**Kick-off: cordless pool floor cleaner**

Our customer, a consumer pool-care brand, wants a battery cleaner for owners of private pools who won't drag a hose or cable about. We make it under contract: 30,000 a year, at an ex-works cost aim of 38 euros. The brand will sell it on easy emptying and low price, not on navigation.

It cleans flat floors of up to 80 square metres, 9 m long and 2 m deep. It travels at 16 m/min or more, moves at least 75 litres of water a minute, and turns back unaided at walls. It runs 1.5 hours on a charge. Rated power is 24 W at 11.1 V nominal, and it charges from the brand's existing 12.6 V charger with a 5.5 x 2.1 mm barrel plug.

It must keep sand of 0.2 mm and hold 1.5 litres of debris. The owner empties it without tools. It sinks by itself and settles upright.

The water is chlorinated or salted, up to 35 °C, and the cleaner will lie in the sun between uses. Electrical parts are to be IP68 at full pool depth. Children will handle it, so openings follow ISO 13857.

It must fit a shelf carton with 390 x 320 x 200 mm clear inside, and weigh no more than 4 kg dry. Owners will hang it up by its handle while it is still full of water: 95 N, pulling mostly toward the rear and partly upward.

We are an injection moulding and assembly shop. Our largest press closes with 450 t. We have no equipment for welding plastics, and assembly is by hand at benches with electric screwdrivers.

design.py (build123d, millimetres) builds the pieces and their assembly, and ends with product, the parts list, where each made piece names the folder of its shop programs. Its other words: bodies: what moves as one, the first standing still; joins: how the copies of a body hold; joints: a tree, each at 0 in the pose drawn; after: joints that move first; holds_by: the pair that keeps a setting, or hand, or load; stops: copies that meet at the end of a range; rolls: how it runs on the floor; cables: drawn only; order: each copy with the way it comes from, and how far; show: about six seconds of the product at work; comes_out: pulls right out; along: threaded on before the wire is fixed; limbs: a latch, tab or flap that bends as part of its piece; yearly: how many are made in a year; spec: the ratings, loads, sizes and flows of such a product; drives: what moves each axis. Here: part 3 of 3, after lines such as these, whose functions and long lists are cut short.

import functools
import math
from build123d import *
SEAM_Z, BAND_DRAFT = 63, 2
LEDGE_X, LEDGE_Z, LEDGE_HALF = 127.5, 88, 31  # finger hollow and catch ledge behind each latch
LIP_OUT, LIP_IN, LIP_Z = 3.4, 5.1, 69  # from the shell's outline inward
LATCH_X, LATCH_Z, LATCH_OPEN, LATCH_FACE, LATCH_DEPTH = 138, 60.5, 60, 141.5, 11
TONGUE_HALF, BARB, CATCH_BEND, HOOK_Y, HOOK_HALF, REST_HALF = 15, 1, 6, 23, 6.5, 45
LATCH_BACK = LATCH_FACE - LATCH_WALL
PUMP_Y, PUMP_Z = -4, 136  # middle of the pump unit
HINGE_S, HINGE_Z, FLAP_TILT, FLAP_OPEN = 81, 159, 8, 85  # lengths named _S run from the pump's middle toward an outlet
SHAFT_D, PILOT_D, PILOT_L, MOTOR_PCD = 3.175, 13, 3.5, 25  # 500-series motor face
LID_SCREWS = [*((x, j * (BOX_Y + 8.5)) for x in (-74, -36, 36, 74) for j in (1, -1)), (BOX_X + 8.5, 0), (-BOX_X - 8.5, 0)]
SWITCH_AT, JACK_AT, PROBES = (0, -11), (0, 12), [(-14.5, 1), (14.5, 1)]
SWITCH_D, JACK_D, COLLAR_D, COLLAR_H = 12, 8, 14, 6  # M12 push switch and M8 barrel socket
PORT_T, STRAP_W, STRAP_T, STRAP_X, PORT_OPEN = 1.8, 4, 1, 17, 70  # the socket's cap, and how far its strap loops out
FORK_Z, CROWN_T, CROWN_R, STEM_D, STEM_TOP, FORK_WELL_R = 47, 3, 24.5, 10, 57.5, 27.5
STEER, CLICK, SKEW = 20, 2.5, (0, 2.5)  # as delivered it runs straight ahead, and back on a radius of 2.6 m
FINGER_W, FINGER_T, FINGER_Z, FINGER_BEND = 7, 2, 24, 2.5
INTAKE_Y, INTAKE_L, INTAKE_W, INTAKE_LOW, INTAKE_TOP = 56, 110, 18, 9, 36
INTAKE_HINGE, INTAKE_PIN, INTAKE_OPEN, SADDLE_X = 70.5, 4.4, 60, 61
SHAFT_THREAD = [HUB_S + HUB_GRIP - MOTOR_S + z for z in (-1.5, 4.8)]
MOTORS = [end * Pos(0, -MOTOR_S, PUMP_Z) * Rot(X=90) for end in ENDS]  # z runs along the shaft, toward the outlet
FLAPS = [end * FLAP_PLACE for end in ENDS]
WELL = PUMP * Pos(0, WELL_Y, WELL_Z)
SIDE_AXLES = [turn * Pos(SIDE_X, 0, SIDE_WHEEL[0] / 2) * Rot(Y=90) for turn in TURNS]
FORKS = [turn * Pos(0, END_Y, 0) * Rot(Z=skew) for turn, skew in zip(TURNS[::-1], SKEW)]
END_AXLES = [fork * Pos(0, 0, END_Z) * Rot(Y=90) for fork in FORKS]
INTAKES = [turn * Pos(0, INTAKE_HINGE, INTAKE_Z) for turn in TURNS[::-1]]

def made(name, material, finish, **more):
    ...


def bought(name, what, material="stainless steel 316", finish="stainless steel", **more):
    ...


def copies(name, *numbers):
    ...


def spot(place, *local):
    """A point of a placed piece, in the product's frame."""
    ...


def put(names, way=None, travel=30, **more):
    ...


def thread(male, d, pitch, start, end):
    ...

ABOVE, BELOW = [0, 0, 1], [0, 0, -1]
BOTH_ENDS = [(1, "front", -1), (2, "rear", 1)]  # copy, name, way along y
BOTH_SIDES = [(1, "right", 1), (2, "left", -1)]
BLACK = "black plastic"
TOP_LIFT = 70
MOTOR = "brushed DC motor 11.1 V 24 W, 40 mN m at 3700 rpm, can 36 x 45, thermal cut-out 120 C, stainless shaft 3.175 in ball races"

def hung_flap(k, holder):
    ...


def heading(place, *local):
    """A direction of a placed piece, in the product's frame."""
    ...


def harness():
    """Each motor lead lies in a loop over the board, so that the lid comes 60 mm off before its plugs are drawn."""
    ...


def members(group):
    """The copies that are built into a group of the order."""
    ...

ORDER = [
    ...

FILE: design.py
    {"group": "lid", "steps": [
        put("Housing lid-1"), put(copies("Contact O-ring", 1, 2), BELOW), put(copies("Water contact", 1, 2), BELOW),
        # Switch, socket and lugs come ready wired to their plugs, and all go in from the dry side.
        put(["Power switch-1", "Charging socket-1", *copies("Contact lug", 1, 2)], ABOVE, 70),
        put(["Switch nut-1", "Socket nut-1"], BELOW), put(copies("Contact nut", 1, 2), ABOVE, 70),
        put("Port cap-1", BELOW, 15),
        put("@board", ABOVE), put(copies("Board screw", 1, 2, 3, 4), ABOVE), put("Battery-1", ABOVE),
        # Power plugs 1 and 2 come on the motors' leads, and go on just before the lid is shut
        put([*copies("Power plug", 1, 2, 3), "Battery plug-1", "Panel plug-1"], ABOVE, 20), put("Lid gasket-1", ABOVE, 50)]},
    {"group": "pump", "steps": [
        put("Pump housing-1"), put("Battery pad-1", BELOW, 55), put("@motor 1", [0, -1, 0], 60), put("@motor 2", [0, 1, 0], 60),
        *[put(names, [0, way, 0]) for k, _, way in BOTH_ENDS
          for names in (copies("Cap screw", 2 * k - 1, 2 * k), f"Propeller-{k}", f"Propeller nut-{k}", f"Propeller guard-{k}",
                        copies("Guard screw", 2 * k - 1, 2 * k))],
        put("@lid", BELOW, 50), put(copies("Lid screw", *range(1, len(LID_SCREWS) + 1)), BELOW, 20), put("Float-1", ABOVE, 40)]},
    hung_flap(1, "Nozzle-1"), hung_flap(2, "Cowl-1"),
    {"group": "top", "steps": [
        put("Shell-1"), put(["Right air valve-1", "Left air valve-1"], ABOVE), put("@outlet 2", ABOVE, 60),
        put(copies("Cowl screw", 1, 2), BELOW, 100),
        put("Handle-1", ABOVE, 40), put(copies("Handle screw", 1, 2, 3, 4), BELOW, 100), put("@outlet 1", BELOW, 110),
        put(copies("Nozzle screw", 1, 2), BELOW, 100),
        put("@pump", BELOW, 110), put(copies("Pump screw", 1, 2, 3, 4), BELOW, 70)]},
    put("@top", ABOVE, 60),
    # The latches are pinned to the tray standing open, and swing shut over the top
    *[put(f"Latch-{k}", path=[[0, 0, BARB], [way * 30, 0, 0]]) for k, _, way in BOTH_SIDES],
    put(copies("Latch pin", 1, 4), [0, 1, 0], 40), put(copies("Latch pin", 2, 3), [0, -1, 0], 40),
]
MOVING = {
    "filter": ["Filter frame-1", "Filter mesh-1"],
    **{f"{end} propeller": [f"Propeller-{k}", f"Motor rotor-{k}", f"Propeller nut-{k}", f"Drive pin-{k}"]
       for k, end, _ in BOTH_ENDS},
    **{f"{end} outlet flap": [f"Outlet flap-{k}", *copies("Flap pin", 2 * k - 1, 2 * k)] for k, end, _ in BOTH_ENDS},
    **{f"{end} intake flap": [f"Intake flap-{k}"] for k, end, _ in BOTH_ENDS},
    **{f"{end} fork": [f"Steering fork-{k}", f"Stem clip-{k}", f"Axle-{k + 2}", f"Axle clip-{k + 2}"] for k, end, _ in BOTH_ENDS},
    **{f"{end} wheel": [f"End wheel-{k}"] for k, end, _ in BOTH_ENDS},
    **{f"{side} wheel": [f"Side wheel-{k}"] for k, side, _ in BOTH_SIDES},
    **{f"{side} latch": [f"Latch-{k}", *copies("Latch pin", 2 * k - 1, 2 * k)] for k, side, _ in BOTH_SIDES},
}
FINGERS = [(k, f"{end} {which} finger", way) for k, end, _ in BOTH_ENDS for which, way in (("outer", 1), ("inner", -1))]
UNLATCHED = {f"{side} latch": LATCH_OPEN for _, side, _ in BOTH_SIDES}

product = {
    "name": "Cordless pool floor cleaner",
    "yearly": 30000,
    "pieces": {
        **made("Shell", "ASA", "#e4e3e6 plastic"), **made("Tray", "ASA", BLACK), **made("Handle", "PC-ABS", "#f2600f plastic"),
        **made("Cowl", "ASA", BLACK), **made("Nozzle", "ASA", BLACK), **made("Outlet flap", "ASA", BLACK),
        **made("Right air valve", "silicone", "black rubber"), **made("Left air valve", "silicone", "black rubber"),
        **made("Latch", "PC-ABS", BLACK), **made("Bumper pad", "TPE", "black rubber"),
        **made("Pump housing", "PBT-GF30", "#dfe3d8 plastic"), **made("Housing lid", "PBT-GF30", "#dfe3d8 plastic"),
        **made("End cap", "PBT-GF30", "#dfe3d8 plastic"),
        **made("Lid gasket", "silicone", "red rubber"), **made("Port cap", "silicone", "black rubber"),
        **made("Battery pad", "foam", "dark grey foam"),  # self-adhesive
        **made("Float", "foam", "white foam"),  # rigid closed-cell polypropylene foam
        **made("Propeller", "PP-GF30", "#d9c98a plastic"), **made("Propeller guard", "PC", "clear"),
        **made("Control board", "FR4", "green"),
        **made("Filter frame", "PP", "grey plastic"), **made("Filter mesh", "fabric", "white fabric"),  # polyester monofilament
        **made("Side wheel", "acetal (POM)", BLACK), **made("End wheel", "acetal (POM)", BLACK), **made("Wheel carrier", "ASA", BLACK),
        **made("Steering fork", "PC-ABS", BLACK), **made("Axle", "stainless steel 316", "stainless steel"),
        **made("Intake flap", "ABS", BLACK), **made("Flap strip", "ABS", BLACK), **made("Brush", "TPE", "black rubber"),
        **made("Drain flap", "silicone", "black rubber"), **made("Drain screen", "PP", "grey plastic"),
        **made("Drain mesh", "fabric", "white fabric"),  # polyester monofilament
        **made("Ballast plate", "stainless steel 316", "stainless steel"), **made("Ballast cover", "ABS", BLACK),
        **bought("Motor stator", MOTOR, "steel DC01", "zinc steel", grams=105,
                 threads=[thread(False, 3, 0.5, [x, 0, 0], [x, 0, -4.5]) for x in (MOTOR_PCD / 2, -MOTOR_PCD / 2)]),
        **bought("Motor rotor", MOTOR, grams=55,  # iron and copper on the stainless shaft
                 threads=[thread(True, 3, 0.5, *([0, 0, z] for z in SHAFT_THREAD))]),
        **bought("Drive pin", "slotted spring pin ISO 8752 1.5 x 10"),
        **bought("Shaft seal", "rotary shaft lip seal FKM 3.175 x 9 x 3.5, ribbed outside, greased", "rubber FKM", "brown rubber"),
        **bought("Cap O-ring", "ORING 40x2.5", "rubber EPDM", "black rubber"),
        **bought("Screw O-ring", "ORING 3x0.8", "rubber EPDM", "black rubber"),
        **bought("Contact O-ring", "ORING 3x0.8", "rubber EPDM", "black rubber"),
        **bought("Battery", "Li-ion battery pack 3S2P 18650, 11.1 V 4000 mAh, with protection board and NTC thermistor", "PVC",
                 "blue plastic", grams=290),
        **bought("Power switch", "latching push switch M12 IP68 12 V 5 A, rear-mounted, with ring LED, panel seal and leads", grams=12,
                 threads=[thread(True, SWITCH_D, 0.75, [0, 0, 0], [0, 0, 7])]),
        **bought("Switch nut", "panel nut M12x0.75", threads=[thread(False, SWITCH_D, 0.75, [0, 0, 0], [0, 0, 2.5])]),
        **bought("Charging socket", "sealed DC barrel socket 5.5 x 2.1 IP68 12.6 V 3 A, M8, rear-mounted, with panel seal and leads", grams=4,
                 threads=[thread(True, JACK_D, 0.75, [0, 0, 0], [0, 0, 6.8])]),
        **bought("Socket nut", "slotted ring nut M8x0.75", threads=[thread(False, JACK_D, 0.75, [0, 0, 0], [0, 0, 2.5])]),
        **bought("Water contact", "pan head screw with collar DIN 967 M3x8", threads=[thread(True, 3, 0.5, [0, 0, 0], [0, 0, -8])]),
        **bought("Contact nut", "ISO4032 M3"),
        **bought("Contact lug", "toothed ring terminal M3", "brass C260", "tin"),
        **bought("Power socket", "JST B2P-VH header 10 A", "PA6", "white plastic"),
        **bought("Power plug", "JST VHR-2N plug 10 A", "PA6", "white plastic"),
        **bought("Battery socket", "JST B3P-VH header 10 A", "PA6", "white plastic"),
        **bought("Battery plug", "JST VHR-3N plug 10 A", "PA6", "white plastic"),
        **bought("Panel socket", "JST B6B-XH header 3 A", "PA6", "white plastic"),
        **bought("Panel plug", "JST XHP-6 plug 3 A", "PA6", "white plastic"),
        **bought("Motor screw", "pan head screw with collar DIN 967 M3x6, with locking patch",
                 threads=[thread(True, 3, 0.5, [0, 0, 0], [0, 0, -6])]),
        **bought("Propeller nut", "ISO10511 M3"),
        # The knurls stand 0.24 over their holes and cut their own grooves; the pins are drawn plain
        **bought("Flap pin", "knurled hinge pin 2 x 14, hard drawn, knurl 2.2 x 3 at its outer end"),
        **bought("Latch pin", "knurled hinge pin 2 x 22, hard drawn, knurl 2.2 x 4 at its outer end"),
        **bought("Axle clip", "DIN6799 4"), **bought("Stem clip", "DIN6799 7"),
        **bought("Brush sleeve", "flanged compression limiter 3.2 x 4.2 x 2.6, flange 6.8 x 0.6"),
        **bought("Cover washer", "large washer ISO 7093 4.3 x 12 x 1"),
        **bought("Board screw", "TAPPING 2.9x8"), **bought("Lid screw", "TAPPING 2.9x13"), **bought("Guard screw", "TAPPING 2.9x16"),

        **bought("Screen screw", "TAPPING 2.9x8"), **bought("Cap screw", "TAPPING 2.9x13"),
        **{f"{name} screw": bought(name, "TAPPING 2.9x9.5")[name] for name in ("Cowl", "Nozzle", "Carrier", "Strip", "Brush")},
        **{f"{name} screw": bought(name, "TAPPING 4.2x13")[name] for name in ("Handle", "Pump", "Cover")},
    },
    "bodies": {"tray": ["Tray-1"], "top": [copy for copy in members("top") if not any(copy in body for body in MOVING.values())], **MOVING},
    "joins": [
        ["Filter frame-1", "Filter mesh-1", "overmould"], ["Battery pad-1", "Pump housing-1", "glue"],
        *[[f"Drain screen-{k}", f"Drain mesh-{k}", "overmould"] for k in (1, 2)],
        ["Float-1", "Pump housing-1", "press"], ["Port cap-1", "Housing lid-1", "press"],
        ["Right air valve-1", "Shell-1", "snap"], ["Left air valve-1", "Shell-1", "snap"],
        *[[f"{name}-{k}", "Tray-1", "snap"] for name in ("Bumper pad", "Drain flap") for k in (1, 2)],
        *[[f"Shaft seal-{k}", f"End cap-{k}", "press"] for k in (1, 2)],
        *[[f"Drive pin-{k}", f"Motor rotor-{k}", "press"] for k in (1, 2)],
        *[[f"Flap pin-{k}", f"Outlet flap-{(k + 1) // 2}", "press"] for k in range(1, 5)],
        *[[f"Latch pin-{k}", f"Latch-{(k + 1) // 2}", "press"] for k in range(1, 5)],
        # A plug is held by its sprung contacts and by its catch
        *[join for kind, k in (("Power", 1), ("Power", 2), ("Power", 3), ("Battery", 1), ("Panel", 1))
          for join in ([f"{kind} socket-{k}", "Control board-1", "solder"], [f"{kind} plug-{k}", f"{kind} socket-{k}", "press"])],
    ],
    "joints": [
        {"name": "top", "type": "slide", "on": "tray", "moves": "top", "at": [0, 0, SEAM_Z], "axis": ABOVE, "range": [0, TOP_LIFT],
         "comes_out": True, "after": UNLATCHED, "holds_by": "hand"},
        {"name": "filter", "type": "slide", "on": "tray", "moves": "filter", "at": [0, 0, LIP_Z], "axis": ABOVE, "range": [0, 12],
         "comes_out": True, "after": {**UNLATCHED, "top": TOP_LIFT}, "holds_by": "hand"},
        *[joint for k, end, way in BOTH_ENDS for joint in (
            {"name": f"{end} propeller", "type": "hinge", "on": "top", "moves": f"{end} propeller", "at": spot(MOTORS[k - 1], 0, 0, 0),
             "axis": [0, -way, 0]},
            {"name": f"{end} outlet flap", "type": "hinge", "on": "top", "moves": f"{end} outlet flap", "at": spot(FLAPS[k - 1], 0, 0, 0),
             "axis": [way, 0, 0], "range": [0, FLAP_OPEN], "holds_by": "load"},
            {"name": f"{end} intake flap", "type": "hinge", "on": "tray", "moves": f"{end} intake flap",
             "at": spot(INTAKES[k - 1], 0, 0, 0), "axis": [-way, 0, 0], "range": [0, INTAKE_OPEN], "holds_by": "load"},
            {"name": f"{end} steering", "type": "hinge", "on": "tray", "moves": f"{end} fork", "at": spot(FORKS[k - 1], 0, 0, FORK_Z),
             "axis": ABOVE, "range": [-STEER - SKEW[k - 1], STEER - SKEW[k - 1]], "holds_by": [f"Steering fork-{k}", "Tray-1"],
             "after": {name: FINGER_BEND for fork, name, _ in FINGERS if fork == k}},
            {"name": f"{end} wheel", "type": "hinge", "on": f"{end} fork", "moves": f"{end} wheel", "at": spot(END_AXLES[k - 1], 0, 0, 0),
             "axis": heading(END_AXLES[k - 1], 0, 0, way)})],
        *[joint for k, side, way in BOTH_SIDES for joint in (
            {"name": f"{side} wheel", "type": "hinge", "on": "tray", "moves": f"{side} wheel", "at": spot(SIDE_AXLES[k - 1], 0, 0, 0),
             "axis": [1, 0, 0]},
            {"name": f"{side} latch", "type": "hinge", "on": "tray", "moves": f"{side} latch", "at": [way * LATCH_X, 0, LATCH_Z],
             "axis": [0, way, 0], "range": [0, LATCH_OPEN], "after": {f"{side} catch": CATCH_BEND},
             "holds_by": [f"Latch-{k}", "Shell-1"]})],
    ],
    "limbs": [
        *[{"name": f"{side} catch", "of": f"Latch-{k}",
           "box": [[LEDGE_X, -TONGUE_HALF - 0.5, LEDGE_Z - 1.5], [LATCH_BACK - 0.3, TONGUE_HALF + 0.5, LEDGE_Z + 2]],
           "at": [way * (LATCH_BACK - 0.3), 0, LEDGE_Z + 0.7], "axis": [0, way, 0], "range": [0, CATCH_BEND]}
          for k, side, way in BOTH_SIDES],
        *[{"name": name, "of": f"Steering fork-{k}",
           "box": [[-FINGER_W, min(way * 21, way * 30), FINGER_Z - 1], [FINGER_W, max(way * 21, way * 30), FORK_Z - CROWN_T - 1.2]],
           "at": spot(FORKS[k - 1], 0, way * (CROWN_R + 0.1), FORK_Z - CROWN_T - 1.2), "axis": heading(FORKS[k - 1], -way, 0, 0),
           "range": [0, FINGER_BEND]} for k, name, way in FINGERS],
        {"name": "port cap", "of": "Port cap-1", "box": [[-14, -10, -PORT_T - 1], [STRAP_X + 1, 10, 3.4]],
         "at": spot(WELL, JACK_AT[0] + STRAP_X - STRAP_T / 2, JACK_AT[1], 3.4 - COLLAR_H), "axis": [0, -1, 0], "range": [0, PORT_OPEN]},
    ],
    "stops": [
        {"joint": "top", "at": 0, "between": ["Shell-1", "Tray-1"]}, {"joint": "filter", "at": 0, "between": ["Filter frame-1", "Tray-1"]},
        *[{"joint": f"{end} outlet flap", "at": at, "between": [f"Outlet flap-{k}", ("Nozzle-1", "Cowl-1")[k - 1]]}
          for k, end, _ in BOTH_ENDS for at in (0, FLAP_OPEN)],
        *[{"joint": f"{end} intake flap", "at": at, "between": [f"Intake flap-{k}", other]} for k, end, _ in BOTH_ENDS
          for at, other in ((0, "Tray-1"), (INTAKE_OPEN, f"Flap strip-{k}"))],
        *[{"joint": f"{end} steering", "at": at - SKEW[k - 1], "between": [f"Steering fork-{k}", "Tray-1"]} for k, end, _ in BOTH_ENDS
          for at in (-STEER, STEER)],
        *[{"joint": f"{side} latch", "at": LATCH_OPEN, "between": [f"Latch-{k}", "Tray-1"]} for k, side, _ in BOTH_SIDES],
    ],
    "rolls": {"along": [0, 1, 0], "wheels": [[f"{side} wheel", f"Side wheel-{k}"] for k, side, _ in BOTH_SIDES]},
    # Direct drive, one motor at a time. A propeller takes about 39 mN m at 3700 rpm and moves 87 L/min: 1.8 N of thrust, 18 m/min.
    # These figures leave out the guards' bars, which throttle the propeller and raise its torque.
    # The jet acts 50 over the centre of drag, and tips the robot with 90 N mm or more; in water its ends balance to within 10 N mm.
    "drives": [{"joint": f"{end} propeller", "by": [f"Motor stator-{k}", f"Motor rotor-{k}"], "rated": 0.04, "peak": 0.14, "speed": 22200}
               for k, end, _ in BOTH_ENDS],
    # Rails: pack 11.1 V, 3 A slow fuse, through the power switch, which cuts both drives; 3.3 V 20 mA from U1 for controller and sensors,
    # fed through D4 from the switch or D5 from the charger, so that the controller also runs while the robot is charged switched off.
    # Charger 12.6 V 1.8 A (not drawn): charging socket, panel plug ways 5 and 6, MOSFET Q4, diode D1, fuse, pack. Q4 is off unless the
    # controller reads 0 to 45 C on the pack's thermistor. D1 ends the charge at 12.35 V: 41 Wh, or 105 minutes; R15 and R16 bleed its
    # leakage, so the socket stays at about 0.1 V (1.1 at worst). While the charger is plugged in, the controller holds the motors off.
    # Front motor: MOSFET Q1, power plug 1. Rear motor: Q2, power plug 2. Each 2.1 A; a stall (6.5 A) is seen on shunt R1 and cut off;
    # failing that, it is 217% of the fuse, and the motor has its own thermal cut-out. The controller also stops at 60 C in the pack.
    # No brake, no encoder. Walls are sensed by the accelerometer U3 on the board; without one, it reverses after 40 s.
    # Power switch: power plug 3; its ring LED: panel ways 1 and 2. Water contacts: panel ways 3 and 4. Pack and thermistor: battery plug.
    "cables": harness(),
    "order": ORDER,
    "show": [
        {"move": {"rear outlet flap": 75, "front intake flap": 50, "rear intake flap": 50, "rear propeller": 720}, "seconds": 0.6},
        {"move": {"roll": -220, "rear propeller": 3600, "front wheel": 630}, "seconds": 1.6, "steady": True},
        {"move": {"rear outlet flap": 0, "front outlet flap": 75, "front propeller": 720}, "seconds": 0.6},
        {"move": {"roll": 0, "front propeller": 3600, "rear wheel": -630}, "seconds": 1.6, "steady": True},
        {"move": {"front outlet flap": 0, "front intake flap": 0, "rear intake flap": 0}, "seconds": 0.5},
        {"move": {"right catch": CATCH_BEND, "left catch": CATCH_BEND, **{name: FINGER_BEND for _, name, _ in FINGERS}}, "seconds": 0.2},
        {"move": {"right latch": LATCH_OPEN, "left latch": LATCH_OPEN, "front steering": -2 * CLICK, "rear steering": 7 * CLICK}, "seconds": 0.6},
        {"move": {"top": TOP_LIFT}, "seconds": 0.6},
    ],
    "spec": {
        "size": [280, 343, 177], "grams": 3400,
        "loads": [{"on": "Handle-1", "newtons": 95, "way": [0, 1, 0.6], "at": [0, 147, 174]}],
        "volts": 11.1, "watts": 24, "ip": 68, "run_hours": 1.5,  # only the pump unit is sealed; shell and tray fill with water
        "flows": [{"of": "water", "bar": 0.03, "in": [0, way * INTAKE_Y, INTAKE_LOW + 3],
                   "out": [0, PUMP_Y + way * (HINGE_S + 12), PUMP_Z], "bore": 8,
                   "open": {f"{end} intake flap": INTAKE_OPEN, f"{end} outlet flap": FLAP_OPEN}} for _, end, way in BOTH_ENDS],
    },
}
